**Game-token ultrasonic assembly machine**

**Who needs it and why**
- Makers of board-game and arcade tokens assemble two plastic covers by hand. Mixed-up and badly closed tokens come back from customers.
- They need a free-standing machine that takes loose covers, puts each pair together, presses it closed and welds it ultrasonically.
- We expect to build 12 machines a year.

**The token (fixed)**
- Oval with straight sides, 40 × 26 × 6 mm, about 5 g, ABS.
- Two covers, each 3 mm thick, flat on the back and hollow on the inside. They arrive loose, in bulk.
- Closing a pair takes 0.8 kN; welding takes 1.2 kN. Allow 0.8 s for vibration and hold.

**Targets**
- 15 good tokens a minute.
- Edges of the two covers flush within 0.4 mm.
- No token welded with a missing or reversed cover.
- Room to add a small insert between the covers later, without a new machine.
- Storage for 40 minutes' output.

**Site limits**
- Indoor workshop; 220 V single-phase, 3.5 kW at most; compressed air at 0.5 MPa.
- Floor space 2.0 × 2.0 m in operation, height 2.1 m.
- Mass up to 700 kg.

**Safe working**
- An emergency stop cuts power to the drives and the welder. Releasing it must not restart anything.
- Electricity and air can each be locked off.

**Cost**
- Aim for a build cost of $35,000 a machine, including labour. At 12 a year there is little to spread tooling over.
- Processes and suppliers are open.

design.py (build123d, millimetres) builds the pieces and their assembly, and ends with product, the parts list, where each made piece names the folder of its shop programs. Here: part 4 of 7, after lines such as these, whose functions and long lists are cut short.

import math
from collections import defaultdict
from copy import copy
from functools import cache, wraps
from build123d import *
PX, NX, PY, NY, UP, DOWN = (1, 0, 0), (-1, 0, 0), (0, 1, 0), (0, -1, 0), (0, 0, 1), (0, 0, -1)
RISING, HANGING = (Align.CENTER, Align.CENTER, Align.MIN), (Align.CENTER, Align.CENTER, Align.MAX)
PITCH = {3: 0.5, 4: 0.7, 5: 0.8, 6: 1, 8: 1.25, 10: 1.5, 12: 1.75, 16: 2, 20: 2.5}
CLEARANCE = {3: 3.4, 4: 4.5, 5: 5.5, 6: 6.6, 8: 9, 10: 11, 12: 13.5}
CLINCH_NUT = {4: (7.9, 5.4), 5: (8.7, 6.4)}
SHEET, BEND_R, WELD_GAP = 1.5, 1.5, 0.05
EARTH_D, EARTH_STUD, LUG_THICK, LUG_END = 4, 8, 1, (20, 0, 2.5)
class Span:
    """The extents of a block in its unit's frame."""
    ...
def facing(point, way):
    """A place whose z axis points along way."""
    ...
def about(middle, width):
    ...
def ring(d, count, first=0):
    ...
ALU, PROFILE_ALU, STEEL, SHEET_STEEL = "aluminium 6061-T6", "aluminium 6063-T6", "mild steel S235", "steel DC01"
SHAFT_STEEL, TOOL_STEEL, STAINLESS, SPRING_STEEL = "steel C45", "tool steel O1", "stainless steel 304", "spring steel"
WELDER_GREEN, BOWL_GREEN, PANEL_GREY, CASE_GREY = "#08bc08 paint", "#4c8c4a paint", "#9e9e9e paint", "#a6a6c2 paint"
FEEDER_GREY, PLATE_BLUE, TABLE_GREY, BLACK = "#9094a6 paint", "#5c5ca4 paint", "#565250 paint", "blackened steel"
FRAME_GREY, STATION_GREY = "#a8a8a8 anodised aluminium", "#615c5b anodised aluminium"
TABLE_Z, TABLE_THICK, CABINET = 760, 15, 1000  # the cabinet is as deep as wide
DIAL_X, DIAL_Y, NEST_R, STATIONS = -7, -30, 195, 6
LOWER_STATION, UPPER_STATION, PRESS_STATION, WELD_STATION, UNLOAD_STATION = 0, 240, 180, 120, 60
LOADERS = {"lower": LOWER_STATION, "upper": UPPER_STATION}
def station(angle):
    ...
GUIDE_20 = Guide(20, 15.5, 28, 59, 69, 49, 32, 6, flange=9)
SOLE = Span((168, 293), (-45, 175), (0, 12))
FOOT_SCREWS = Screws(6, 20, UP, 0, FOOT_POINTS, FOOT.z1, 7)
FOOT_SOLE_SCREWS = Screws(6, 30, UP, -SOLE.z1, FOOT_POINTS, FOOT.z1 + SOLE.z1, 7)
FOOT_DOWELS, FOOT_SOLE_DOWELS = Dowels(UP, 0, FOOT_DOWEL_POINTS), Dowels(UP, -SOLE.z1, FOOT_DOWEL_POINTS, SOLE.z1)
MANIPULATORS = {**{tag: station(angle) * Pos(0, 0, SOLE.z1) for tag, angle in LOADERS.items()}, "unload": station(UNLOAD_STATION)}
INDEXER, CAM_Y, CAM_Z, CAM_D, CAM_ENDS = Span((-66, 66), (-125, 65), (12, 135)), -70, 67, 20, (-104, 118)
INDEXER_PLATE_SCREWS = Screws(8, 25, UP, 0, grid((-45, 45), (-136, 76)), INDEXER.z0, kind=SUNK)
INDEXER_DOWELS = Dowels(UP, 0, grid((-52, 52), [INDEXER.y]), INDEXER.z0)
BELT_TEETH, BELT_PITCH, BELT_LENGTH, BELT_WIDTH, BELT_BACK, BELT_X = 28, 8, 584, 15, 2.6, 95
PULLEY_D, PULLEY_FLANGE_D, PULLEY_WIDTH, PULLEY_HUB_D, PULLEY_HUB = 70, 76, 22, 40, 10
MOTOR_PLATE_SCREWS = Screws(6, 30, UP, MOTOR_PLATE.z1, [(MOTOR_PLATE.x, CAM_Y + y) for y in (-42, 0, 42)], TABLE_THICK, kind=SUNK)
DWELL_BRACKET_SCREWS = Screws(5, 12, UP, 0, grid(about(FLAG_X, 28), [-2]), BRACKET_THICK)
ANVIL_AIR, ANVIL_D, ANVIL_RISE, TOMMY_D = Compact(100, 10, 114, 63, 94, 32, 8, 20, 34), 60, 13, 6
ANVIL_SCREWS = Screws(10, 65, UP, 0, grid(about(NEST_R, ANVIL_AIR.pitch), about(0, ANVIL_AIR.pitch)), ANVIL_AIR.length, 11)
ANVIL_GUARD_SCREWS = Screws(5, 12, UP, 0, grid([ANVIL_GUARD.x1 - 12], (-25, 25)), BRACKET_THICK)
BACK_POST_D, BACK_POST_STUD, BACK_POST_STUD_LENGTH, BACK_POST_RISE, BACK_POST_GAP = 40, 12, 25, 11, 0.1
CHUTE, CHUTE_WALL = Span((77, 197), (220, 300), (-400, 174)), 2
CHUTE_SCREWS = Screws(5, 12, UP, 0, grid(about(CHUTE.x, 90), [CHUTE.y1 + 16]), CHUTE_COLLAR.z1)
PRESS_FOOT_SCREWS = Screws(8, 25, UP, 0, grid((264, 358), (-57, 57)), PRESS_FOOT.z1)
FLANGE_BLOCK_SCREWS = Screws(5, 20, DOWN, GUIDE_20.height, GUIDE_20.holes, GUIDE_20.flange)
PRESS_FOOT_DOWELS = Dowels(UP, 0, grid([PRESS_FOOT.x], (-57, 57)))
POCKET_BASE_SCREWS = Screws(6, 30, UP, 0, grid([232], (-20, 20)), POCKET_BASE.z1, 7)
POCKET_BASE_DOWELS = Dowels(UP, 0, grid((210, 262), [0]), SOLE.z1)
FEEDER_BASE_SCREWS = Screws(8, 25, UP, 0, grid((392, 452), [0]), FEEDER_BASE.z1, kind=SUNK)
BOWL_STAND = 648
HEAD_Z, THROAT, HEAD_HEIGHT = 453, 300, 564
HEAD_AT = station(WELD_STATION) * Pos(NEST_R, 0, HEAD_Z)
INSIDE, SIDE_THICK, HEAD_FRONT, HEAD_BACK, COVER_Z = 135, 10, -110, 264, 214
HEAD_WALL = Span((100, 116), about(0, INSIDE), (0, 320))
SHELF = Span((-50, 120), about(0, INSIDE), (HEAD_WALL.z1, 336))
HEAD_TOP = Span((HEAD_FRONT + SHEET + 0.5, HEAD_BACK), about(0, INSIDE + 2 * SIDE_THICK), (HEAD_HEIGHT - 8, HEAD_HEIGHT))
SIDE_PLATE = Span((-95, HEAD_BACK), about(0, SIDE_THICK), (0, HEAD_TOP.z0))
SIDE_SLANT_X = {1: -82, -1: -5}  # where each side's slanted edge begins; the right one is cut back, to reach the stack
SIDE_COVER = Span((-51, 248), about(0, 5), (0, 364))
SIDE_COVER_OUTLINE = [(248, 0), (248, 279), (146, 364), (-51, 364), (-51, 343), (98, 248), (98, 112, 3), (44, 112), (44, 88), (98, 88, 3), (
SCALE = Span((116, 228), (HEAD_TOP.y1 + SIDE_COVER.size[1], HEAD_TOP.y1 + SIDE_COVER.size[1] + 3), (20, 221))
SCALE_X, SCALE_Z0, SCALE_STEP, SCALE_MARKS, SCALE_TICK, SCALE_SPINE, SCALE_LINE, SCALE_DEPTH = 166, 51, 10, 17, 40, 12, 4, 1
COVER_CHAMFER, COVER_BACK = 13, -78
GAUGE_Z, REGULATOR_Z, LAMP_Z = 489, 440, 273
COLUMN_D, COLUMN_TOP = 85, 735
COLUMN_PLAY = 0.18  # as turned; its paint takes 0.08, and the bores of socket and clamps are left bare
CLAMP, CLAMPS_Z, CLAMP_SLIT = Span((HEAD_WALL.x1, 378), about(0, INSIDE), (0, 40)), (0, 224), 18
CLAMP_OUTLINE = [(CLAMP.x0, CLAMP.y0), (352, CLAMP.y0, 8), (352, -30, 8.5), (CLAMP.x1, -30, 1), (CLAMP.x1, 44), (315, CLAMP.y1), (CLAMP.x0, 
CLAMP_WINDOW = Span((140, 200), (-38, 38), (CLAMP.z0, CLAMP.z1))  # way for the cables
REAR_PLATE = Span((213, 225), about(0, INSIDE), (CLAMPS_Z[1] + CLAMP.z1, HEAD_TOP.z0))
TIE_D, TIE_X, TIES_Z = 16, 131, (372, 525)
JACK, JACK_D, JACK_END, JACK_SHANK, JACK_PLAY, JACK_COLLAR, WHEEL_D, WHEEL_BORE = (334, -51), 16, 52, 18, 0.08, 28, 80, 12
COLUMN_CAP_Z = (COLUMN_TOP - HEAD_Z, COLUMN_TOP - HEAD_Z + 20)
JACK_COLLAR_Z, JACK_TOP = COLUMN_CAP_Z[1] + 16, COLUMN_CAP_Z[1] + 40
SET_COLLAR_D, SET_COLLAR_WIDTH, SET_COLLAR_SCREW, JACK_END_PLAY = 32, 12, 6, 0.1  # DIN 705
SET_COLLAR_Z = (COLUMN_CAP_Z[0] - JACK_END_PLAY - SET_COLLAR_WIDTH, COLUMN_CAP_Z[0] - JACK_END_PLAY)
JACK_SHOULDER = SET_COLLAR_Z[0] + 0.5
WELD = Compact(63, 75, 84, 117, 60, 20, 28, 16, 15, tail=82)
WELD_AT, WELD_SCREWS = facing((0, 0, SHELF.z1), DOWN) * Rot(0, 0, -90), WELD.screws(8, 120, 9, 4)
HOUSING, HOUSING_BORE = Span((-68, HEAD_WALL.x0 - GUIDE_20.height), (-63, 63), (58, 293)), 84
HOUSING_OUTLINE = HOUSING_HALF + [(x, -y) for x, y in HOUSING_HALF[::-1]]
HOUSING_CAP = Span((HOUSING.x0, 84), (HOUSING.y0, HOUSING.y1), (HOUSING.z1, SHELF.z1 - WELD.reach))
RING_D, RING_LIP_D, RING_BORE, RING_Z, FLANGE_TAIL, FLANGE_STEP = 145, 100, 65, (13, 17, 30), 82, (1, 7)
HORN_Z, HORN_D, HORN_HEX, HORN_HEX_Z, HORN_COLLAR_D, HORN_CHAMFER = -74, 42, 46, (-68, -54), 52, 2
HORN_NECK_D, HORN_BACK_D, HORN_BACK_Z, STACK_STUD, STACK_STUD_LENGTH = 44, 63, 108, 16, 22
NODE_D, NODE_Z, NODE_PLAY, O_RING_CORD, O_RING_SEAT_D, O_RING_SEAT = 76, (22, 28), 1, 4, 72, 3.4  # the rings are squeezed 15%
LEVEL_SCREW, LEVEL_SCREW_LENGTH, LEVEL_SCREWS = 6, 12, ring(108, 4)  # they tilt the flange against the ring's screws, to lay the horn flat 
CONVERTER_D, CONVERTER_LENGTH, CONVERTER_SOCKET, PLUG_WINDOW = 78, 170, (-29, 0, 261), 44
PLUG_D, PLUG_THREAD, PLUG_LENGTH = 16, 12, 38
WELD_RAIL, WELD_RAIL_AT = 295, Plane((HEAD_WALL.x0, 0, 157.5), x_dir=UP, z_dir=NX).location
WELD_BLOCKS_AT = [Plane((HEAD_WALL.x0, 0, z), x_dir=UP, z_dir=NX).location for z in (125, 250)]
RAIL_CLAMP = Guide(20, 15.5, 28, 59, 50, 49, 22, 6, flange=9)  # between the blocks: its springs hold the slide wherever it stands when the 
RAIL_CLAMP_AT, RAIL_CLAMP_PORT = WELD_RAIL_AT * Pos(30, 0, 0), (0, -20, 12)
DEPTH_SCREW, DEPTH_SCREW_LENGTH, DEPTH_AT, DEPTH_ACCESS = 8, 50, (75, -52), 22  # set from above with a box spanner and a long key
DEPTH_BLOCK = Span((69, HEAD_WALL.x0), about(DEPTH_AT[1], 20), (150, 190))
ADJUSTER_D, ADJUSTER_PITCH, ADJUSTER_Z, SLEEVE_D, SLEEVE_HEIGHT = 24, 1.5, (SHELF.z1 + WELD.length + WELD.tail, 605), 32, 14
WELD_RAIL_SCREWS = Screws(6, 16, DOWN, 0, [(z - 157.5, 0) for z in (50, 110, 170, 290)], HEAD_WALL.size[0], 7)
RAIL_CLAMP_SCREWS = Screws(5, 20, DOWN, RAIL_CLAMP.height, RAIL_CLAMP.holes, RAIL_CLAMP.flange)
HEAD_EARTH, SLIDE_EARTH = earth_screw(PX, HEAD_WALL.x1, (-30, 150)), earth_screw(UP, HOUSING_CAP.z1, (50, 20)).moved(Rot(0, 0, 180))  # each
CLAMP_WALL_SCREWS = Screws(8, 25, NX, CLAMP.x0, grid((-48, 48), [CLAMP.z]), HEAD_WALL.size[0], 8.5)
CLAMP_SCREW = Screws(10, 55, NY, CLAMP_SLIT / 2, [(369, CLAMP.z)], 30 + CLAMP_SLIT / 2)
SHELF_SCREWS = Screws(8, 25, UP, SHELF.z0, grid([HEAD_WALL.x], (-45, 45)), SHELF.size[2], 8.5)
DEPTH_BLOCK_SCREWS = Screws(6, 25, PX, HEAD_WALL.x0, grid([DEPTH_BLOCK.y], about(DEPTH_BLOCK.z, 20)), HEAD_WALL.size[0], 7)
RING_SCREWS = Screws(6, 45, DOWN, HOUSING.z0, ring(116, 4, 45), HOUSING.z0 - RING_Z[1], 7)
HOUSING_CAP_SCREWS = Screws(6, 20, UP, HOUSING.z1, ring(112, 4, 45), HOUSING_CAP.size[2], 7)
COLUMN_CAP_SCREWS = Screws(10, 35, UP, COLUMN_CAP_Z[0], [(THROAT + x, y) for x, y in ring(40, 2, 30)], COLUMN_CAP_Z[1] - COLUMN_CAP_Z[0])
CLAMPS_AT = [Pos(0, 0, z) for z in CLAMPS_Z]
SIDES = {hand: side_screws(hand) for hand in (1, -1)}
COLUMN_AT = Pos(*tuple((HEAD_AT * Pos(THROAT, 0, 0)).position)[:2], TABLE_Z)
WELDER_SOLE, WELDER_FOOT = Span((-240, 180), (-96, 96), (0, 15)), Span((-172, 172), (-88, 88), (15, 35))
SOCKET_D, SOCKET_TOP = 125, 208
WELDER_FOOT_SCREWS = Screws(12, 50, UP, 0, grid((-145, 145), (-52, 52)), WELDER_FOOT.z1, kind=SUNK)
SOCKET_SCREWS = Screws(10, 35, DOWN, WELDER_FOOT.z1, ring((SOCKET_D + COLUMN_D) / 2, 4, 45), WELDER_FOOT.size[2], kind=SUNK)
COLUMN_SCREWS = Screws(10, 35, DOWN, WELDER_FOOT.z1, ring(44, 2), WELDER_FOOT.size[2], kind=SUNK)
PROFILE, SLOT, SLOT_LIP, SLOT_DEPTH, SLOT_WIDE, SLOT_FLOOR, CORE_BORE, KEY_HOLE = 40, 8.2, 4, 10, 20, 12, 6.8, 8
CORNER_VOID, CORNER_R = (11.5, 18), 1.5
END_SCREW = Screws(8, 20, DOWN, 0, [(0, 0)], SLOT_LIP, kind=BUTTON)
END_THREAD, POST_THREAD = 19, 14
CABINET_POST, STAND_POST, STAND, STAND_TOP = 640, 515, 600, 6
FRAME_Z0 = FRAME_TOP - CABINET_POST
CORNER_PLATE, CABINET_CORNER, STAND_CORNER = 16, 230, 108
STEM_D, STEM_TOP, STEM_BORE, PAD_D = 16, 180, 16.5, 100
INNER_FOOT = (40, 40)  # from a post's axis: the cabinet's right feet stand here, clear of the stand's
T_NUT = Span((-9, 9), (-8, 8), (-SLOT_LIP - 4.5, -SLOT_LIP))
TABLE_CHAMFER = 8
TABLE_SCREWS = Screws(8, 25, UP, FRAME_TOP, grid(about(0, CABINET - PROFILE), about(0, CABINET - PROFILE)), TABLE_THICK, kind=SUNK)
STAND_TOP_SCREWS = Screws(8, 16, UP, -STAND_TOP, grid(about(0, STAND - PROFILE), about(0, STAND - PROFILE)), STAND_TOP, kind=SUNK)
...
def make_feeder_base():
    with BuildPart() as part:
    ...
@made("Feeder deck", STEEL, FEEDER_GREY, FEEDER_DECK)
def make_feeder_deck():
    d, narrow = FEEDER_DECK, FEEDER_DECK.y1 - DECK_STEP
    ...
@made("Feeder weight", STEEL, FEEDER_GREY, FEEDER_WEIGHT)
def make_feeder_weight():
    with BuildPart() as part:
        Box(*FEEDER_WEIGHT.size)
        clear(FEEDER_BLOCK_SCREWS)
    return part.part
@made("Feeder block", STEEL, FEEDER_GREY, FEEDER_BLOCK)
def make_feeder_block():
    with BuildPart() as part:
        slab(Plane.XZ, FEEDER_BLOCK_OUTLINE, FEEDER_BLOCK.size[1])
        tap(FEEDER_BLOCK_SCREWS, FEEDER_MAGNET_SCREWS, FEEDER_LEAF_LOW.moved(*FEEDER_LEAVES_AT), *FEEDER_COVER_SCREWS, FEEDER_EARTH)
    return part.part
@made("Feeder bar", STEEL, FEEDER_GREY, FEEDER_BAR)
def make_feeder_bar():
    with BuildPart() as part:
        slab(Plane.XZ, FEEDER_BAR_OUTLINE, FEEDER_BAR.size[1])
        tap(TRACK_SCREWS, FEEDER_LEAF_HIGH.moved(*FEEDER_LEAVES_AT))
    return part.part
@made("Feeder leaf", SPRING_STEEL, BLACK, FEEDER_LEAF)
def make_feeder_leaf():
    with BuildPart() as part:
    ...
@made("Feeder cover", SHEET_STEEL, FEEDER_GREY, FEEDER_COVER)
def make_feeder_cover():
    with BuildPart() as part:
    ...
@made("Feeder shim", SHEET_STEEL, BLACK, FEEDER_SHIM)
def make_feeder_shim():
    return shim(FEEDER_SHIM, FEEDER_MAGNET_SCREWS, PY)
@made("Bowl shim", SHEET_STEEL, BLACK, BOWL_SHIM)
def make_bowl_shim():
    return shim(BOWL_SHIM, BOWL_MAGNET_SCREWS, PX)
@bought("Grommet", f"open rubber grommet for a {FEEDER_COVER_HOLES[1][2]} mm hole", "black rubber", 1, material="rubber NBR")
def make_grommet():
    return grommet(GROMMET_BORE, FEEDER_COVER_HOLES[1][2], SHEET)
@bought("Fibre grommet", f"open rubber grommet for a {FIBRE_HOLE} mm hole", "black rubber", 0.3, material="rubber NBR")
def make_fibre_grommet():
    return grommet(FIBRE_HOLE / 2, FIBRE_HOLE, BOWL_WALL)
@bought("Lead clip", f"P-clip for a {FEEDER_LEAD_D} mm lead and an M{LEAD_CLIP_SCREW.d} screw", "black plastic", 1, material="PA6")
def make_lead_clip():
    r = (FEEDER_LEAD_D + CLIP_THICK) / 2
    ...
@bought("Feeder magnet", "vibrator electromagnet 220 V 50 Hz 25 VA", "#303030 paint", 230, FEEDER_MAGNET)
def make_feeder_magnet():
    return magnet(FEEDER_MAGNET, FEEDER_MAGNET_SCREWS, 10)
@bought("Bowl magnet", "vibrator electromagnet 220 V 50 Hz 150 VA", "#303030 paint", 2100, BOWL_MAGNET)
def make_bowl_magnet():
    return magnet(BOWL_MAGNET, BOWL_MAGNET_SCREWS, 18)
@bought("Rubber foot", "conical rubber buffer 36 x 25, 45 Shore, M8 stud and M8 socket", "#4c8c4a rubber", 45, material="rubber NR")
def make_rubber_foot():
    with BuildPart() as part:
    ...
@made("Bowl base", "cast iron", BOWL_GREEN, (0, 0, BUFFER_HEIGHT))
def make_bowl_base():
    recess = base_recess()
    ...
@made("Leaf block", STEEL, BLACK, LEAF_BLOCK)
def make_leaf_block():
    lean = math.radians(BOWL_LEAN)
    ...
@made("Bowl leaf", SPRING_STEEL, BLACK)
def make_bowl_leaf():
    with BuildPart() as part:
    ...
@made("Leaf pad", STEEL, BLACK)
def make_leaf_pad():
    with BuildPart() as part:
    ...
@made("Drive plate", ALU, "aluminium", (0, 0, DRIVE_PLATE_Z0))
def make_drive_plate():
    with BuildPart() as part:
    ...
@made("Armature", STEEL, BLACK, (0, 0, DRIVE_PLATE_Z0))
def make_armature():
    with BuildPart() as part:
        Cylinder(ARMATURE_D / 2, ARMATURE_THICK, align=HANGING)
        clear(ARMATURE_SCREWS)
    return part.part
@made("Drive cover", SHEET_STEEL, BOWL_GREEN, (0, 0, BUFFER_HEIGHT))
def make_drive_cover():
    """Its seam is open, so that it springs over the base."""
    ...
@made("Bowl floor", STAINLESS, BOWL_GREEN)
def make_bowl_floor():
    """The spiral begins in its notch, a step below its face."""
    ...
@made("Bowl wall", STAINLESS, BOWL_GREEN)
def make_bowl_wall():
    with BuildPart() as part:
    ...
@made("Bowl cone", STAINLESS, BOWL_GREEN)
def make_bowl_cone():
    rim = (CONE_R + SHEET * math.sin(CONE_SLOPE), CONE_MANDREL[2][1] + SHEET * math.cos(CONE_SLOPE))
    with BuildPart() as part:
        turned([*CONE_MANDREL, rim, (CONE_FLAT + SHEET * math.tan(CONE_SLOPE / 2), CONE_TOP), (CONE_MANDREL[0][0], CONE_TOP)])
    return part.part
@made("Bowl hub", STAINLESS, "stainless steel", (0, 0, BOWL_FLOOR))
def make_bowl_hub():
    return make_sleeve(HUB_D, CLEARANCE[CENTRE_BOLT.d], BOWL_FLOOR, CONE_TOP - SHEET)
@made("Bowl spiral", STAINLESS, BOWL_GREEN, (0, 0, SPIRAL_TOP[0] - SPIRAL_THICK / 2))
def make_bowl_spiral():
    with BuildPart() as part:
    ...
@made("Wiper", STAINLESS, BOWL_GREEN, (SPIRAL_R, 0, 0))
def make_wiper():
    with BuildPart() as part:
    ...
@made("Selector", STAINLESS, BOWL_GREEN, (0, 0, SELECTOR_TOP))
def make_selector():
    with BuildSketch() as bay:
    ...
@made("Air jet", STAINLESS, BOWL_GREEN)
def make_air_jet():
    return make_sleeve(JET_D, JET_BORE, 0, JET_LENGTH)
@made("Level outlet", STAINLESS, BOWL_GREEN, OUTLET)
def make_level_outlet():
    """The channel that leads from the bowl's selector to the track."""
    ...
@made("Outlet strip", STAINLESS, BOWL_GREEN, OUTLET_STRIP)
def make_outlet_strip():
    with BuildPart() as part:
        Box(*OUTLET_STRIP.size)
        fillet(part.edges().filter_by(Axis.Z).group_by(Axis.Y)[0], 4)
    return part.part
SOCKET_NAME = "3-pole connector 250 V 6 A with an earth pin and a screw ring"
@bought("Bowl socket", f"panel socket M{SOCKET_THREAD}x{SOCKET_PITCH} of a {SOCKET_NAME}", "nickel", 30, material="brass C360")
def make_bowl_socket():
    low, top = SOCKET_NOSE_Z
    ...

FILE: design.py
@bought("Bowl plug", f"cable plug with a cord grip, of a {SOCKET_NAME}", "black plastic", 25, material="PA6")
def make_bowl_plug():
    (low, top), r = SOCKET_NOSE_Z, SOCKET_NOSE / 2
    with BuildPart() as part:
        turned([(0, low + 1), (r + 3, low + 1), (r + 3, top + 4), (r, top + 4), (r, BOWL_PLUG_TOP - 8), (5, BOWL_PLUG_TOP), (0, BOWL_PLUG_TOP)])
        thread(SOCKET_NOSE, top - low + 1, DOWN, (0, 0, low + 1), pitch=1)
    return part.part


# Welder
@made("Welder sole", STEEL, "#a8a098 paint", WELDER_SOLE)
def make_welder_sole():
    with BuildPart() as part:
        Box(*WELDER_SOLE.size)
        fillet(part.edges().filter_by(Axis.Z), 4)
        clear(WELDER_FOOT_SCREWS)
    return part.part


@made("Welder foot", STEEL, "#d4d4d4 paint", WELDER_FOOT)
def make_welder_foot():
    with BuildPart() as part:
        Box(*WELDER_FOOT.size)
        fillet(part.edges().filter_by(Axis.Z), 8)
        clear(WELDER_FOOT_SCREWS, SOCKET_SCREWS, COLUMN_SCREWS)
    return part.part


@made("Column socket", STEEL, WELDER_GREEN, (0, 0, WELDER_FOOT.z1))
def make_column_socket():
    r, bore = SOCKET_D / 2, COLUMN_D / 2
    with BuildPart() as part:
        turned([(bore, WELDER_FOOT.z1), (r, WELDER_FOOT.z1), (r, SOCKET_TOP - 2), (r - 2, SOCKET_TOP), (bore + 1, SOCKET_TOP), (bore, SOCKET_TOP - 1)])
        tap(SOCKET_SCREWS)
    return part.part


@made("Column", SHAFT_STEEL, WELDER_GREEN, (0, 0, WELDER_FOOT.z1))
def make_column():
    r, z0 = (COLUMN_D - COLUMN_PLAY) / 2, WELDER_FOOT.z1
    with BuildPart() as part:
        turned([(0, z0), (r - 1, z0), (r, z0 + 1), (r, COLUMN_TOP - 1), (r - 1, COLUMN_TOP), (0, COLUMN_TOP)])
        tap(COLUMN_SCREWS, COLUMN_CAP_SCREWS.moved(COLUMN_AT.inverse() * HEAD_AT))
    return part.part


@made("Column cap", STEEL, WELDER_GREEN, (THROAT, 0, COLUMN_CAP_Z[0]))
def make_column_cap():
    with BuildPart() as part:
        with BuildSketch():
            with Locations((0, 0), (JACK[0] - THROAT, JACK[1])):
                Circle(JACK_COLLAR / 2 + 6)
            Circle(COLUMN_D / 2)
            with Locations(Rot(0, 0, math.degrees(math.atan2(JACK[1], JACK[0] - THROAT)))):
                Rectangle(math.hypot(JACK[0] - THROAT, JACK[1]), JACK_COLLAR + 12, align=(Align.MIN, Align.CENTER))
        extrude(amount=COLUMN_CAP_SCREWS.through)
        clear(COLUMN_CAP_SCREWS)
        drill(JACK_SHANK, COLUMN_CAP_SCREWS.through, UP, (*JACK, COLUMN_CAP_Z[1]))
    return part.part


@made("Jack screw", "free-cutting steel 11SMnPb30", "steel", (0, 0, JACK_SHOULDER))
def make_jack_screw():
    shank, collar, end = (JACK_SHANK - JACK_PLAY) / 2, JACK_COLLAR / 2, WHEEL_BORE / 2
    with BuildPart() as part:
        turned([(0, JACK_SHOULDER), (shank, JACK_SHOULDER), (shank, COLUMN_CAP_Z[1]), (collar, COLUMN_CAP_Z[1]), (collar, JACK_COLLAR_Z), (end, JACK_COLLAR_Z),
                (end, JACK_TOP - 0.5), (end - 0.5, JACK_TOP), (0, JACK_TOP)])
        necked_stud(JACK_D, JACK_SHOULDER - JACK_END, DOWN, (0, 0, JACK_SHOULDER))
    return part.part


@bought("Set collar", f"set collar DIN 705 A {JACK_SHANK}", BLACK, 50, (0, 0, SET_COLLAR_Z[0]))
def make_set_collar():
    (low, top), r, bore = SET_COLLAR_Z, SET_COLLAR_D / 2, JACK_SHANK / 2
    with BuildPart() as part:
        turned([(bore + 0.3, low), (r - 0.3, low), (r, low + 0.3), (r, top - 0.3), (r - 0.3, top), (bore + 0.3, top), (bore, top - 0.3), (bore, low + 0.3)])
        thread(SET_COLLAR_SCREW, r, PX, (r, 0, (low + top) / 2))
    return part.part


@bought("Handwheel", f"disc handwheel {WHEEL_D}, bore {WHEEL_BORE}, with set-screw hole", "black paint", 170, material=ALU)
def make_handwheel():
    r, bore = WHEEL_D / 2, WHEEL_BORE / 2
    with BuildPart() as part:
        turned([(bore, 0), (14, 0), (14, 18), (r - 10, 22), (r - 8, 18, 2), (r, 18, 4), (r, 32, 4), (r - 8, 32, 2), (r - 10, 27), (bore, 24)])
        thread(5, 14, PX, (14, 0, 9))
    return part.part


@made("Column clamp", ALU, WELDER_GREEN, CLAMP)
def make_column_clamp():
    with BuildPart() as part:
        slab(Plane.XY, CLAMP_OUTLINE, CLAMP.size[2])
        drill(COLUMN_D, CLAMP.size[2], UP, (THROAT, 0, CLAMP.z1))
        block(Span((THROAT, CLAMP.x1), about(0, CLAMP_SLIT), (CLAMP.z0, CLAMP.z1)), Mode.SUBTRACT)
        with BuildSketch():
            with Locations((CLAMP_WINDOW.x - CLAMP.x, 0)):
                RectangleRounded(*CLAMP_WINDOW.size[:2], 12)
        extrude(amount=CLAMP.size[2], both=True, mode=Mode.SUBTRACT)
        thread(JACK_D, CLAMP.size[2], UP, (*JACK, CLAMP.z1))
        tap(CLAMP_SCREW, CLAMP_WALL_SCREWS, *(side["clamp"] for side in SIDES.values()))
        clear(CLAMP_SCREW)
    return part.part


@made("Head wall", ALU, WELDER_GREEN, HEAD_WALL)
def make_head_wall():
    with BuildPart() as part:
        Box(*HEAD_WALL.size)
        tap(SHELF_SCREWS, HEAD_EARTH)
        clear(WELD_RAIL_SCREWS.moved(WELD_RAIL_AT), CLAMP_WALL_SCREWS.moved(*CLAMPS_AT), DEPTH_BLOCK_SCREWS)
    return part.part


@made("Cylinder shelf", ALU, WELDER_GREEN, SHELF)
def make_cylinder_shelf():
    with BuildPart() as part:
        Box(*SHELF.size)
        tap(WELD_SCREWS.moved(WELD_AT), *(side["shelf"] for side in SIDES.values()))
        clear(SHELF_SCREWS)
        drill(WELD.rod + 4, SHELF.size[2], UP, (0, 0, SHELF.z1))
        drill(DEPTH_ACCESS, SHELF.size[2], UP, (*DEPTH_AT, SHELF.z1))
    return part.part


def side_plate(hand):
    p, side, shift = SIDE_PLATE, SIDES[hand], Pos(0, -hand * (INSIDE + SIDE_THICK) / 2, 0)
    with BuildPart() as part:
        slab(Plane.XZ, [(p.x0, p.z1), (p.x0, COVER_Z), (SIDE_SLANT_X[hand], COVER_Z), (HEAD_WALL.x0, p.z0), (p.x1, p.z0), (p.x1, p.z1)], SIDE_THICK)
        tap(*(side[name].moved(shift) for name in ("cover", "front", "top")))
        clear(*(screws.moved(shift) for screws in (side["shelf"], side["clamp"].moved(*CLAMPS_AT), side["ties"], side["rear"])))
    return part.part


@made("Left side plate", ALU, WELDER_GREEN, SIDE_PLATE)
def make_left_side_plate():
    return side_plate(1)


@made("Right side plate", ALU, WELDER_GREEN, SIDE_PLATE)
def make_right_side_plate():
    return side_plate(-1)


@made("Side cover", ALU, WELDER_GREEN, SIDE_COVER)
def make_side_cover():
    with BuildPart() as part:
        slab(Plane.XZ, SIDE_COVER_OUTLINE, SIDE_COVER.size[1])
        clear(SIDES[1]["cover"].moved(Pos(0, SIDE_COVER.y0 - HEAD_TOP.y1, 0)))
    return part.part


@made("Scale", ALU, "#08bc08 anodised aluminium", SCALE)
def make_scale():
    length = (SCALE_MARKS - 1) * SCALE_STEP
    with BuildPart() as part:
        Box(*SCALE.size)
        chamfer(part.edges().filter_by(Axis.Y), 5)
        with BuildSketch(Plane.XZ.offset(-SCALE.size[1] / 2)):
            with Locations((SCALE_X - SCALE.x, SCALE_Z0 + length / 2 - SCALE.z)):
                Rectangle(SCALE_SPINE, length)
                with GridLocations(0, SCALE_STEP, 1, SCALE_MARKS):
                    SlotOverall(SCALE_TICK, SCALE_LINE)
        extrude(amount=SCALE_DEPTH, mode=Mode.SUBTRACT)
    return part.part


@made("Tie rod", ALU, "aluminium", (TIE_X, 0, TIES_Z[0]))
def make_tie_rod():
    with BuildPart() as part:
        boss(TIE_D, INSIDE, PY, (TIE_X, -INSIDE / 2, TIES_Z[0]))
        for hand, side in SIDES.items():
            thread(side["ties"].d, side["ties"].length - SIDE_THICK + 2, (0, hand, 0), (TIE_X, hand * INSIDE / 2, TIES_Z[0]))
    return part.part


@made("Rear plate", ALU, WELDER_GREEN, REAR_PLATE)
def make_rear_plate():
    with BuildPart() as part:
        Box(*REAR_PLATE.size)
        tap(*(side["rear"] for side in SIDES.values()))
    return part.part


@made("Head top", ALU, WELDER_GREEN, HEAD_TOP)
def make_head_top():
    t, c = HEAD_TOP, COVER_CHAMFER - 0.5
    half = [(240, 0), (240, 60, 5), (t.x1, 60), (t.x1, t.y1), (t.x0 + c, t.y1), (t.x0, t.y1 - c)]
    with BuildPart() as part:
        slab(Plane.XY, half[1:] + [(x, -y, *r) for x, y, *r in half[:0:-1]], t.size[2])
        clear(*(side["top"] for side in SIDES.values()))
        drill(DEPTH_ACCESS, t.size[2], UP, (*DEPTH_AT, t.z1))
        thread(ADJUSTER_D, t.size[2], UP, (0, 0, t.z1), pitch=ADJUSTER_PITCH)
    return part.part


# The gauge, regulator and lamp, by their holes, bezels and lengths behind the panel
FRONT_DEVICES = {"Gauge": (GAUGE_Z, 34, 38, 30), "Regulator": (REGULATOR_Z, 30, 35, 45), "Lamp": (LAMP_Z, 16, 19, 14)}


@made("Front cover", SHEET_STEEL, WELDER_GREEN, (0, 0, (COVER_Z + HEAD_HEIGHT) / 2))
def make_front_cover():
    x, y = HEAD_FRONT + SHEET / 2, HEAD_TOP.y1 + SHEET / 2
    half = [(COVER_BACK, y), (x + COVER_CHAMFER, y), (x, y - COVER_CHAMFER)]
    with BuildPart() as part:
        folded(Plane.XY, half + [(u, -v) for u, v in half[::-1]], HEAD_HEIGHT - COVER_Z)
        clear(*(side["front"] for side in SIDES.values()))
        for z, barrel, _, _ in FRONT_DEVICES.values():
            drill(barrel + 0.5, SHEET, NX, (HEAD_FRONT, 0, z))
    return part.part


def panel_device(barrel, bezel, length, proud=2):
    """A device for a round hole: its bezel lies on z = 0, its threaded barrel behind the panel."""
    with BuildPart() as part:
        turned([(0, 0), (bezel / 2, 0), (bezel / 2, proud), (bezel / 2 - 1.5, proud), (bezel / 2 - 2, proud - 1), (0, proud - 1)])
        stud(barrel, 10, DOWN, (0, 0, 0), 1)
        boss(barrel - 2, length, DOWN, (0, 0, 0))
    return part.part


@bought("Gauge", "panel pressure gauge 0 to 1 MPa, M34x1", "#a4b0c4 plastic", 60, material="ABS")
def make_gauge():
    return panel_device(*FRONT_DEVICES["Gauge"][1:])


@bought("Regulator", "panel air regulator 0.1 to 0.7 MPa, flush knob, M30x1", "#a4b0c4 plastic", 110, material=ALU)
def make_regulator():
    return panel_device(*FRONT_DEVICES["Regulator"][1:])


@bought("Lamp", "pilot lamp 24 V, M16x1", "#10a010 plastic", 8, material="PC")
def make_lamp():
    return panel_device(*FRONT_DEVICES["Lamp"][1:])

def panel_nut(d):
    name = f"Panel nut M{d}"
    if name not in PIECES:
        bought(name, f"panel nut M{d}x1", "zinc steel", round(d / 4))(lambda: ring_nut(d, 1, d + 5, 3))
    return name


@made("Adjuster", "free-cutting steel 11SMnPb30", WELDER_GREEN, (0, 0, ADJUSTER_Z[0]))
def make_adjuster():
    with BuildPart() as part:
        stud(ADJUSTER_D, ADJUSTER_Z[1] - ADJUSTER_Z[0], UP, (0, 0, ADJUSTER_Z[0]), ADJUSTER_PITCH)
        chamfer(part.edges().filter_by(GeomType.CIRCLE), 1)
        twist_drill(4, 6, UP, *((x, y, ADJUSTER_Z[1]) for x, y in ring(13, 2)))  # for a pin spanner
    return part.part


@made("Adjuster sleeve", ALU, WELDER_GREEN, (0, 0, HEAD_HEIGHT))
def make_adjuster_sleeve():
    return make_sleeve(SLEEVE_D, ADJUSTER_D + 1, HEAD_HEIGHT, HEAD_HEIGHT + SLEEVE_HEIGHT)


@made("Converter housing", ALU, WELDER_GREEN, (0, 0, HOUSING.z))
def make_converter_housing():
    with BuildPart() as part:
        slab(Plane.XY, HOUSING_OUTLINE, HOUSING.size[2])
        Hole(HOUSING_BORE / 2)
        tap(RING_SCREWS, HOUSING_CAP_SCREWS, FLANGE_BLOCK_SCREWS.moved(*WELD_BLOCKS_AT), RAIL_CLAMP_SCREWS.moved(RAIL_CLAMP_AT))
        drill(PLUG_WINDOW, -HOUSING.x0, NX, (HOUSING.x0, 0, CONVERTER_SOCKET[2]))  # two fingers reach the converter's plug
    return part.part


@made("Housing cap", STEEL, WELDER_GREEN, HOUSING_CAP)
def make_housing_cap():
    c = HOUSING_CAP
    with BuildPart() as part:
        slab(Plane.XY, [(c.x1, c.y1), *HOUSING_OUTLINE[2:6], (c.x1, c.y0)], c.size[2])
        clear(HOUSING_CAP_SCREWS)
        tap(SLIDE_EARTH)
        thread(WELD.thread, WELD.thread_length, UP, (0, 0, c.z1))
        thread(DEPTH_SCREW, c.size[2], UP, (*DEPTH_AT, c.z1))
    return part.part


@made("Housing flange", ALU, WELDER_GREEN, (0, 0, RING_Z[2]))
def make_housing_flange():
    (inset, band), low = FLANGE_STEP, RING_Z[2]
    with BuildPart() as part:
        for less, top in ((0, HOUSING.z0 - band), (inset, HOUSING.z0)):
            with BuildSketch() as plan:
                Circle(RING_D / 2 - less)
                Rectangle(FLANGE_TAIL - less, HOUSING.size[1] - 2 * less, align=(Align.MIN, Align.CENTER))
                fillet(plan.vertices().filter_by(lambda v: v.X > FLANGE_TAIL - 2 and abs(v.Y) > 1), 9 - less)
                fillet(plan.vertices().filter_by(lambda v: 1 < v.X < RING_D / 3), 9 + less)
            extrude(amount=top - low)
        Hole(RING_BORE / 2)
        drill(O_RING_SEAT_D, NODE_Z[1] + O_RING_SEAT - low, DOWN, (0, 0, low))
        drill(CLEARANCE[RING_SCREWS.d], HOUSING.z0, UP, *(f.position for f in RING_SCREWS.faces))
        drill(CLEARANCE[LEVEL_SCREW], HOUSING.z0 - low - LEVEL_SCREW_LENGTH, DOWN, *((x, y, low) for x, y in LEVEL_SCREWS))
        thread(LEVEL_SCREW, LEVEL_SCREW_LENGTH, UP, *((x, y, HOUSING.z0) for x, y in LEVEL_SCREWS))
    return part.part


@made("Clamp ring", ALU, WELDER_GREEN, (0, 0, RING_Z[0]))
def make_clamp_ring():
    """It closes on the housing's flange, and so sets the O-rings' squeeze; no metal touches the horn."""
    (lip, low, top), bore, seat_r, room = RING_Z, RING_BORE / 2, O_RING_SEAT_D / 2, NODE_D / 2 + NODE_PLAY
    floor, step = NODE_Z[0] - O_RING_SEAT, NODE_Z[0] - NODE_PLAY
    with BuildPart() as part:
        turned([(bore, lip), (RING_LIP_D / 2, lip), (RING_LIP_D / 2, low), (RING_D / 2, low), (RING_D / 2, top - 1), (RING_D / 2 - 1, top),
                (room, top), (room, step), (seat_r, step), (seat_r, floor), (bore, floor)])
        clear(RING_SCREWS)
        drill(CLEARANCE[LEVEL_SCREW], top - low, UP, *((x, y, top) for x, y in LEVEL_SCREWS))
    return part.part


@made("Horn", "aluminium 7075-T6", "#08bc08 anodised aluminium")
def make_horn():
    """Its hexagon takes the spanner that draws it up to the converter, with 70 N m. A cover's back is flat, and so is its face."""
    (low, high), c, tip, corner, back = HORN_HEX_Z, HORN_CHAMFER, HORN_D / 2, HORN_COLLAR_D / 2, HORN_BACK_D / 2
    with BuildPart() as part:
        turned([(0, HORN_Z), (tip, HORN_Z), (tip, low), (corner, low + c), (corner, high - c), (HORN_NECK_D / 2, high), (back, RING_Z[0]),
                (back, NODE_Z[0]), (NODE_D / 2, NODE_Z[0]), (NODE_D / 2, NODE_Z[1]), (back, NODE_Z[1]), (back, HORN_BACK_Z), (0, HORN_BACK_Z)])
        with BuildSketch(Plane.XY.offset(low)):
            Circle(HORN_HEX)
            RegularPolygon(HORN_HEX / 2, 6, major_radius=False, mode=Mode.SUBTRACT)
        extrude(amount=high - low, mode=Mode.SUBTRACT)
        thread(STACK_STUD, STACK_STUD_LENGTH + 4, UP, (0, 0, HORN_BACK_Z))
    return part.part


@bought("Converter", f"ultrasonic converter 15 kHz 2.6 kW, with an M{STACK_STUD} steel stud and a coaxial socket", "aluminium", 2400, (0, 0, HORN_BACK_Z), ALU)
def make_converter():
    z, shell, front, (x, y, socket) = HORN_BACK_Z, CONVERTER_D / 2, HORN_BACK_D / 2, CONVERTER_SOCKET
    with BuildPart() as part:
        turned([(0, z), (front, z), (front, z + 35), (shell, z + 35), (shell, z + CONVERTER_LENGTH), (0, z + CONVERTER_LENGTH)])
        drill(CONVERTER_D - 4, CONVERTER_LENGTH - 43, DOWN, (0, 0, z + 40))
        boss(HORN_BACK_D, 5, UP, *((0, 0, z + 40 + 6 * k) for k in range(6)))  # piezoceramic discs and their electrodes
        boss(HORN_BACK_D - 4, 100, UP, (0, 0, z + 40))
        stud(STACK_STUD, STACK_STUD_LENGTH, DOWN, (0, 0, z))
        for hand in (1, -1):  # for a hook spanner
            twist_drill(TOMMY_D, 6, (0, hand, 0), (0, hand * front, z + 18))
        boss(PLUG_D + 2, shell + x + 10, PX, (-shell, y, socket))
        thread(PLUG_THREAD, shell + x + 2, NX, (-shell, y, socket), pitch=1)
    return part.part


@bought("Converter plug", f"high-voltage coaxial plug M{PLUG_THREAD}x1", "nickel", 25, (-CONVERTER_D / 2, *CONVERTER_SOCKET[1:]), "brass C360")
def make_converter_plug():
    face, screwed = (-CONVERTER_D / 2, *CONVERTER_SOCKET[1:]), CONVERTER_D / 2 + CONVERTER_SOCKET[0]
    with BuildPart() as part:
        boss(PLUG_D, PLUG_LENGTH - screwed, NX, face)
        stud(PLUG_THREAD, screwed, PX, face, 1)
    return part.part


@made("Depth block", STEEL, BLACK, DEPTH_BLOCK)
def make_depth_block():
    with BuildPart() as part:
        Box(*DEPTH_BLOCK.size)
        tap(DEPTH_BLOCK_SCREWS)
    return part.part


@bought("Weld cylinder", WELD.name, "aluminium", 1250, material=ALU)
def make_weld_cylinder():
    return cylinder_body(WELD, WELD_SCREWS)


@bought("Weld rod", WELD.name, "chrome", 750)
def make_weld_rod():
    return cylinder_rod(WELD)


WELD_GUIDE_NAME = f"linear guide, two EGW20CA and a spring-applied, air-released clamp of 600 N on a {WELD_RAIL} rail"


@bought("Weld rail", WELD_GUIDE_NAME, "steel", 610)
def make_weld_rail():
    return guide_rail(GUIDE_20, WELD_RAIL, WELD_RAIL_SCREWS)


@bought("Weld block", WELD_GUIDE_NAME, "steel", 320)
def make_weld_block():
    return guide_block(GUIDE_20, FLANGE_BLOCK_SCREWS)


@bought("Rail clamp", WELD_GUIDE_NAME, "nickel", 260)
def make_rail_clamp():
    return guide_block(RAIL_CLAMP, RAIL_CLAMP_SCREWS)


# Frames
@cache
def profile_section():
    half = PROFILE / 2
    slot = [(half, SLOT / 2), (half - SLOT_LIP, SLOT / 2), (half - SLOT_LIP, SLOT_WIDE / 2), (half - SLOT_LIP - 2.5, SLOT_WIDE / 2), (half - SLOT_DEPTH, SLOT_FLOOR / 2)]
    with BuildSketch() as section:
        RectangleRounded(PROFILE, PROFILE, CORNER_R)
        with PolarLocations(0, 4):
            Polygon(*slot, *((x, -y) for x, y in slot[::-1]), align=None, mode=Mode.SUBTRACT)
        with GridLocations(sum(CORNER_VOID), sum(CORNER_VOID), 2, 2):
            Rectangle(CORNER_VOID[1] - CORNER_VOID[0], CORNER_VOID[1] - CORNER_VOID[0], mode=Mode.SUBTRACT)
        Circle(CORE_BORE / 2, mode=Mode.SUBTRACT)
    return section.sketch


def tap_end(depth, way, z):
    drill(END_SCREW.d, depth, way, (0, 0, z))
    list_thread(False, END_SCREW.d, PITCH[END_SCREW.d], facing((0, 0, z), way), -depth)


def rail(length):
    """Along z from 0, tapped at both ends."""
    extrude(profile_section(), length)
    tap_end(END_THREAD, DOWN, 0)
    tap_end(END_THREAD, UP, length)


def post(length):
    half, stem = PROFILE / 2, STEM_TOP - min(FRAME_Z0, BOWL_STAND - STAND_TOP - STAND_POST) + 5
    with BuildPart() as part:
        extrude(profile_section(), length)
        tap_end(POST_THREAD, UP, length)
        twist_drill(STEM_BORE, stem, DOWN, (0, 0, 0))
        for way in (PX, PY):
            drill(KEY_HOLE, PROFILE, way, *((half * way[0], half * way[1], z) for z in (half, length - half)))
    return part.part


@made("Cabinet post", PROFILE_ALU, FRAME_GREY)
def make_cabinet_post():
    return post(CABINET_POST)


@made("Stand post", PROFILE_ALU, FRAME_GREY)
def make_stand_post():
    return post(STAND_POST)


@made("Side rail", PROFILE_ALU, FRAME_GREY)
def make_side_rail():
    with BuildPart() as part:
        rail(CABINET - 2 * PROFILE)
    return part.part


@made("Door rail", PROFILE_ALU, FRAME_GREY)
def make_door_rail():
    """Its +y face meets the doors, and -x looks out of the cabinet."""
    length, half = CABINET - 2 * PROFILE, PROFILE / 2
    with BuildPart() as part:
        rail(length)
        drill(KEY_HOLE, PROFILE, PY, (0, half, length / 2))
        twist_drill(PIVOT_HOLE, SLOT_LIP + 2.5, PY, *((PIVOT[1] - half, half, z) for z in about(length / 2, 2 * PIVOT[0])))
    return part.part


@made("Mullion", PROFILE_ALU, FRAME_GREY)
def make_mullion():
    with BuildPart() as part:
        rail(CABINET_POST - 2 * PROFILE)
    return part.part

@made("Stand rail", PROFILE_ALU, FRAME_GREY)
def make_stand_rail():
    with BuildPart() as part:
        rail(STAND - 2 * PROFILE)
    return part.part


def slot_nut(d):
    """Under the face z = 0 of a profile whose slot runs along x."""
    n = T_NUT
    side = [(n.y1, n.z1), (n.y1, n.z1 - 2.5), (SLOT_FLOOR / 2, n.z0), ]
    with BuildPart() as part:
        slab(Plane.YZ, side + [(-y, z) for y, z in side[::-1]], n.size[0])
        block(Span((n.x0, n.x1), about(0, SLOT - 0.4), (n.z1, -1)))
        thread(d, -n.z0, UP, (0, 0, -1))
    return part.part


@bought("T-nut M8", "T-slot nut M8 for slot 8", "zinc steel", 9)
def make_t_nut_m8():
    return slot_nut(8)


@bought("T-nut M5", "T-slot nut M5 for slot 8", "zinc steel", 10)
def make_t_nut_m5():
    return slot_nut(5)


def corner_plate(side, feet):
    """Under z = 0, from the axis of its post."""
    near, far = -PROFILE / 2, side - PROFILE / 2
    with BuildPart() as part:
        extrude(outline(Plane.XY, [(near, near, 2), (far, near, 2), (far, -near + 5, 2), (-near + 5, far, 2), (near, far, 2)]), -CORNER_PLATE)
        thread(STEM_D, CORNER_PLATE, UP, *((x, y, 0) for x, y in feet))
        clear(corner_screws(side))
    return part.part


@made("Cabinet corner plate", STEEL, "#4e4e8c paint")
def make_cabinet_corner_plate():
    return corner_plate(CABINET_CORNER, [(0, 0), INNER_FOOT])


@made("Stand corner plate", STEEL, PLATE_BLUE)
def make_stand_corner_plate():
    return corner_plate(STAND_CORNER, [(0, 0)])


FOOT_NAME, PAD_TOP = f"levelling foot M{STEM_D}x140 with a {PAD_D} pad and a locking patch", 30


@bought("Foot pad", FOOT_NAME, "#303030 plastic", 170, material="PA6-GF30")
def make_foot_pad():
    r = PAD_D / 2
    with BuildPart() as part:
        turned([(0, 0), (r, 0), (r, 4), (r - 1, 5), (r, 6), (r, 11), (24, 24), (24, PAD_TOP), (0, PAD_TOP)])
        with BuildSketch(Plane.XY.offset(11)):
            with PolarLocations(0, 3):
                Rectangle(PAD_D - 14, 4)
        extrude(amount=13)
    return part.part


@bought("Foot stem", FOOT_NAME, "zinc steel", 240)
def make_foot_stem():
    with BuildPart() as part:
        hexagon(24, PAD_TOP, PAD_TOP + 10)
        stud(STEM_D, STEM_TOP - PAD_TOP - 10, UP, (0, 0, PAD_TOP + 10))
    return part.part


@made("Stand top", STEEL, "#8c90a0 paint")
def make_stand_top():
    with BuildPart() as part:
        Box(STAND, STAND, STAND_TOP, align=HANGING)
        fillet(part.edges().filter_by(Axis.Z), 3)
        clear(STAND_TOP_SCREWS, BUFFER_SCREWS)
    return part.part


TABLE_DOWELS = [INDEXER_DOWELS.moved(station(0)), PRESS_FOOT_DOWELS.moved(station(PRESS_STATION)), POCKET_BASE_DOWELS.moved(*map(station, LOADERS.values())),
                *((FOOT_SOLE_DOWELS if tag in LOADERS else FOOT_DOWELS).moved(frame) for tag, frame in MANIPULATORS.items())]


@made("Table", STEEL, TABLE_GREY, (0, 0, TABLE_Z))
def make_table():
    centre = station(0)
    at = lambda angle, *patterns: [p.moved(station(angle)) for p in patterns]
    loading = [p for angle in LOADERS.values() for p in at(angle, FOOT_SOLE_SCREWS.moved(Pos(0, 0, SOLE.z1)), POCKET_BASE_SCREWS, FEEDER_BASE_SCREWS)]
    with BuildPart() as part:
        Box(CABINET, CABINET, TABLE_THICK, align=HANGING)
        chamfer(part.edges().filter_by(Axis.Z), TABLE_CHAMFER)
        with BuildSketch():
            with Locations((DIAL_X + CHUTE.x, DIAL_Y + CHUTE.y)):
                RectangleRounded(CHUTE.size[0] + 2, CHUTE.size[1] + 2, 4)
            with Locations((DIAL_X + BELT_X + 8, DIAL_Y + CAM_Y)):  # a slack belt passes in and out beside its guard
                RectangleRounded(BELT_WIDTH + 28, PULLEY_D + 24, 6)
        extrude(amount=-TABLE_THICK, mode=Mode.SUBTRACT)
        drill(POST_BORE, TABLE_THICK, UP, SCREEN_AT.position)
        clear(TABLE_SCREWS, MOTOR_PLATE_SCREWS.moved(centre), STAY_TOP_SCREW.moved(*STAYS))
        tap(*loading, *at(0, INDEXER_PLATE_SCREWS, DWELL_BRACKET_SCREWS, CHUTE_SCREWS, AIR_BRACKET_SCREWS), *at(UNLOAD_STATION, FOOT_SCREWS), *at(PRESS_STATION, PRESS_FOOT_SCREWS),
            *at(WELD_STATION, ANVIL_SCREWS, ANVIL_GUARD_SCREWS), WELDER_FOOT_SCREWS.moved(COLUMN_AT), POST_FOOT_SCREWS.moved(SCREEN_AT), TABLE_EARTH)
        thread(BACK_POST_STUD, TABLE_THICK, UP, (station(PRESS_STATION) * Pos(NEST_R, 0, 0)).position)
        thread(BUSH_D, TABLE_THICK, UP, *(place.position for place in BUSHES.values()), pitch=BUSH_PITCH)
        thread(SOCKET_THREAD, TABLE_THICK, UP, *(place.position for place in SOCKETS), pitch=SOCKET_PITCH)
        dowel_seats(*TABLE_DOWELS)
    return part.part


def door_tray(locked):
    with BuildPart() as part:
        tray(DOOR.size[0], DOOR.size[2], DOOR_DEPTH)
        with BuildSketch(Plane.XZ):
            with Locations((PULL.x - DOOR.x, 0)):
                RectangleRounded(PULL.size[0], PULL.size[2], 2)
        extrude(amount=2 * SHEET, both=True, mode=Mode.SUBTRACT)
        clear(PULL_SCREWS)
        drill(CLINCH_NUT[PIVOT_D][1], DOOR.size[2], UP, (*PIVOT, DOOR.z1))
        drill(EARTH_D, SHEET, NX, DOOR_EARTH.position)
        if locked:
            drill(LOCK_D + 0.5, SHEET, NY, LOCK_AT.position)
    return part.part


@made("Door", SHEET_STEEL, PANEL_GREY, (DOOR.x, 0, DOOR.z))
def make_door():
    return door_tray(False)


@made("Locked door", SHEET_STEEL, PANEL_GREY, (DOOR.x, 0, DOOR.z))
def make_locked_door():
    return door_tray(True)


LOCK_NAME = f"quarter-turn cam lock M{LOCK_D}x1 with a key"


@bought("Lock body", LOCK_NAME, "chrome", 45, material="zinc")
def make_lock_body():
    s = LOCK_STOP
    with BuildPart() as part:
        boss(LOCK_D + 4, 2, UP, (0, 0, 0))
        stud(LOCK_D, -LOCK_CAM.z1 - 2, DOWN, (0, 0, 0), 1)
        Hole((LOCK_PLUG + LOCK_PLAY) / 2)
        with BuildSketch(Plane.XY.offset(s.z0 - LOCK_PLAY)):
            Circle(s.x1 + 0.5)
            with Locations((s.y0, s.y0)):
                Rectangle(LOCK_D, LOCK_D, align=Align.MIN, mode=Mode.INTERSECT)
        extrude(amount=s.size[2] + 2 * LOCK_PLAY, mode=Mode.SUBTRACT)
    return part.part


@bought("Lock plug", LOCK_NAME, "chrome", 20, material="zinc")
def make_lock_plug():
    with BuildPart() as part:
        boss(LOCK_PLUG, 2 - LOCK_CAM.z1, DOWN, (0, 0, 2))
        block(LOCK_STOP)
        block(Span(about(0, LOCK_SQUARE), about(0, LOCK_SQUARE), (LOCK_CAM.z0 + 0.1, LOCK_CAM.z1)))
        block(Span((-3, 3), (-0.7, 0.7), (-10, 2)), Mode.SUBTRACT)  # keyway
        thread(LOCK_SCREW.d, LOCK_SCREW.length + 2, DOWN, (0, 0, LOCK_CAM.z0 + 0.1))
    return part.part


@bought("Lock cam", f"cam {-LOCK_CAM.x0} for a cam lock, square {LOCK_SQUARE}", "zinc steel", 12, LOCK_CAM)
def make_lock_cam():
    with BuildPart() as part:
        Box(*LOCK_CAM.size)
        fillet(part.edges().filter_by(Axis.Z), 5)
        block(Span(about(0, LOCK_SQUARE + LOCK_PLAY), about(0, LOCK_SQUARE + LOCK_PLAY), (LOCK_CAM.z0, LOCK_CAM.z1)), Mode.SUBTRACT)
    return part.part


@bought("Door pull", "recessed door pull 95, for two M4 screws", "#9e9e9e plastic", 30, PULL, "ABS")
def make_door_pull():
    with BuildPart() as part:
        block(Span(about(PULL.x, PULL.size[0] + 4), (PULL.y0, PULL.y1), about(PULL.z, PULL.size[2] + 22)))
        block(Span((PULL.x0, PULL.x1), (PULL.y0, PULL.y1 - 2), (PULL.z0, PULL.z1)), Mode.SUBTRACT)
        tap(PULL_SCREWS)
    return part.part


@bought("Door catch", "double magnetic door catch, 40 N a side", "#d8d8d8 plastic", 45, CATCH, "PA6")
def make_door_catch():
    with BuildPart() as part:
        Box(*CATCH.size)
        for x in about(0, CATCH.size[0] - 16):
            block(Span(about(x, 16), (SHEET, CATCH.y0), (CATCH.z0, CATCH.z1)))
        clear(CATCH_SCREW)
    return part.part


def side_panel():
    Box(*SIDE_PANEL.size)
    fillet(BuildPart._get_context().edges().filter_by(Axis.X), 3)
    clear(PANEL_SCREWS)
    drill(EARTH_D, SHEET, NX, PANEL_EARTH.position)


@made("Fan panel", SHEET_STEEL, PANEL_GREY, SIDE_PANEL)
def make_fan_panel():
    with BuildPart() as part:
        side_panel()
        clear(FAN_SCREWS)
        drill(FAN_BORE, SHEET, PX, (SIDE_PANEL.x1, FAN.y, FAN.z))
    return part.part


@made("Vent panel", SHEET_STEEL, PANEL_GREY, SIDE_PANEL)
def make_vent_panel():
    y, z, count, pitch = VENTS
    with BuildPart() as part:
        side_panel()
        with BuildSketch(Plane.YZ):
            with Locations((y, z - SIDE_PANEL.z)), GridLocations(0, pitch, 1, count):
                SlotOverall(*VENT)
        extrude(amount=SHEET, both=True, mode=Mode.SUBTRACT)
        drill(SWITCH_SHAFT_HOLE, SHEET, PX, (SIDE_PANEL.x1, SWITCH.y, SWITCH.z))
        drill(CLEARANCE[SWITCH_SCREWS.d], SHEET, NX, *(f.position for f in SWITCH_SCREWS.faces))
    return part.part


@bought("Main switch", "rotary cam switch, two poles, 25 A, for a panel, with terminal shrouds", "#404040 plastic", 160, SWITCH, "PC-ABS V0")
def make_main_switch():
    with BuildPart() as part:
        Box(*SWITCH.size)
        fillet(part.edges().filter_by(Axis.X), 2)
        tap(SWITCH_SCREWS)
    return part.part


@bought("Switch plate", "front plate 48 x 48 with a low grip that takes a padlock, for a cam switch", "#787878 plastic", 15, SWITCH_PLATE, "PC")
def make_switch_plate():
    """Its grip turns a quarter turn; it is drawn fast"""
    p = SWITCH_PLATE
    with BuildPart() as part:
        Box(*p.size)
        fillet(part.edges().filter_by(Axis.X), 3)
        block(Span((p.x1, p.x1 + 7), about(p.y, 34), about(p.z, 8)))
        drill(PADLOCK_HOLE, 8, UP, (p.x1 + 3.5, p.y + 11, p.z + 4))
        clear(SWITCH_SCREWS)
    return part.part


@bought("Fan", "axial fan 120 x 38, 220 V 20 W", "black plastic", 480, FAN, "PBT-GF30")
def make_fan():
    with BuildPart() as part:
        Box(*FAN.size)
        fillet(part.edges().filter_by(Axis.X), 6)
        tap(FAN_SCREWS)
        drill(FAN_BORE, FAN.size[0], PX, (FAN.x1, FAN.y, FAN.z))
        boss(50, FAN.size[0] - 4, PX, (FAN.x0, FAN.y, FAN.z))
        with Locations(*(Rot(180 * k / 5, 0, 0) for k in range(5))):
            Box(FAN.size[0] / 2, FAN_BORE + 1, 2)
    return part.part


@bought("Fan guard", "finger guard for a 120 fan", "chrome", 40, (SIDE_PANEL.x1, FAN.y, FAN.z))
def make_fan_guard():
    with BuildPart() as part:
        with BuildSketch(Plane.YZ):
            for r in range(FAN_BORE // 2 + 1, 10, -8):
                Circle(r)
                Circle(r - 2, mode=Mode.SUBTRACT)
            with PolarLocations(0, 2, 45, 180):
                SlotCenterToCenter(FAN_HOLES * math.sqrt(2), 9)
        extrude(amount=GUARD_THICK)
        clear(FAN_SCREWS)
    return part.part


@made("Cabinet floor", SHEET_STEEL, PANEL_GREY, (0, 0, FLOOR.z))
def make_cabinet_floor():
    thick = FLOOR.size[2]
    y, lips = FLOOR.y1 - thick / 2, CABINET - 2 * PROFILE - 4
    with BuildPart() as part:
        folded(Plane.YZ, [(-y, -FLOOR_LIP), (-y, 0), (y, 0), (y, -FLOOR_LIP)], FLOOR.size[0], thick, thick)
        with GridLocations(lips + 2 * PROFILE + 4, 2 * y, 2, 2):  # notches for the side rails
            Box(2 * PROFILE + 4, 7 * thick, 4 * FLOOR_LIP, mode=Mode.SUBTRACT)
        clear(FLOOR_SCREWS, BACKPLATE_SCREWS, GENERATOR_SCREWS, DIVIDER_FOOT_SCREWS)
        drill(GLAND_D + 0.5, thick, UP, (*GLAND_AT, FLOOR.z1), (*SILENCER_AT, FLOOR.z1))
        drill(EARTH_D, thick, UP, FLOOR_EARTH.position)
        drill(STEM_D + 2, thick, UP, *((corner * Pos(*INNER_FOOT)).position for corner in corners(CABINET, FLOOR.z1)))
    return part.part


# Screen
def post_socket(set_z, screws, rim, spanner_z=None):
    with BuildPart() as part:
        turned(rim)
        for x, y in ring(2, 4, 45) if spanner_z else ():
            twist_drill(SPANNER_HOLE, 3.5, (x, y, 0), Vector(x, y) * POST_FLANGE_D / 2 + (0, 0, spanner_z))
        for way in POST_SET_WAYS:
            thread(POST_SET_SCREW, POST_HUB_D / 2, way, Vector(way) * POST_HUB_D / 2 + (0, 0, set_z))
        clear(screws)
    return part.part


@made("Post foot", ALU, CASE_GREY)
def make_post_foot():
    bore, seat, hub, flange, z = POST_BORE / 2, POST_SEAT_D / 2, POST_HUB_D / 2, POST_FLANGE_D / 2, POST_Z[0]
    return post_socket(POST_SET_Z[0], POST_FOOT_SCREWS,
                       [(bore, 0), (flange, 0), (flange, z), (hub, z), (hub, POST_FOOT_TOP), (seat + 0.5, POST_FOOT_TOP), (seat, POST_FOOT_TOP - 0.5), (seat, z), (bore, z)])


@made("Post head", ALU, CASE_GREY, (0, 0, POST_HEAD_Z[0]))
def make_post_head():
    bore, seat, hub, flange, (low, z, top) = POST_BORE / 2, POST_SEAT_D / 2, POST_HUB_D / 2, POST_FLANGE_D / 2, POST_HEAD_Z
    return post_socket(POST_SET_Z[1], CASE_SCREWS,
                       [(seat + 0.5, low), (hub, low), (hub, z), (flange, z), (flange, top), (bore, top), (bore, z), (seat, z), (seat, low + 0.5)], top - 9)


@made("Screen post", STEEL, CASE_GREY, (0, 0, POST_Z[0]))
def make_screen_post():
    return make_sleeve(POST_TUBE_D, POST_TUBE_D - 2 * POST_WALL, *POST_Z)
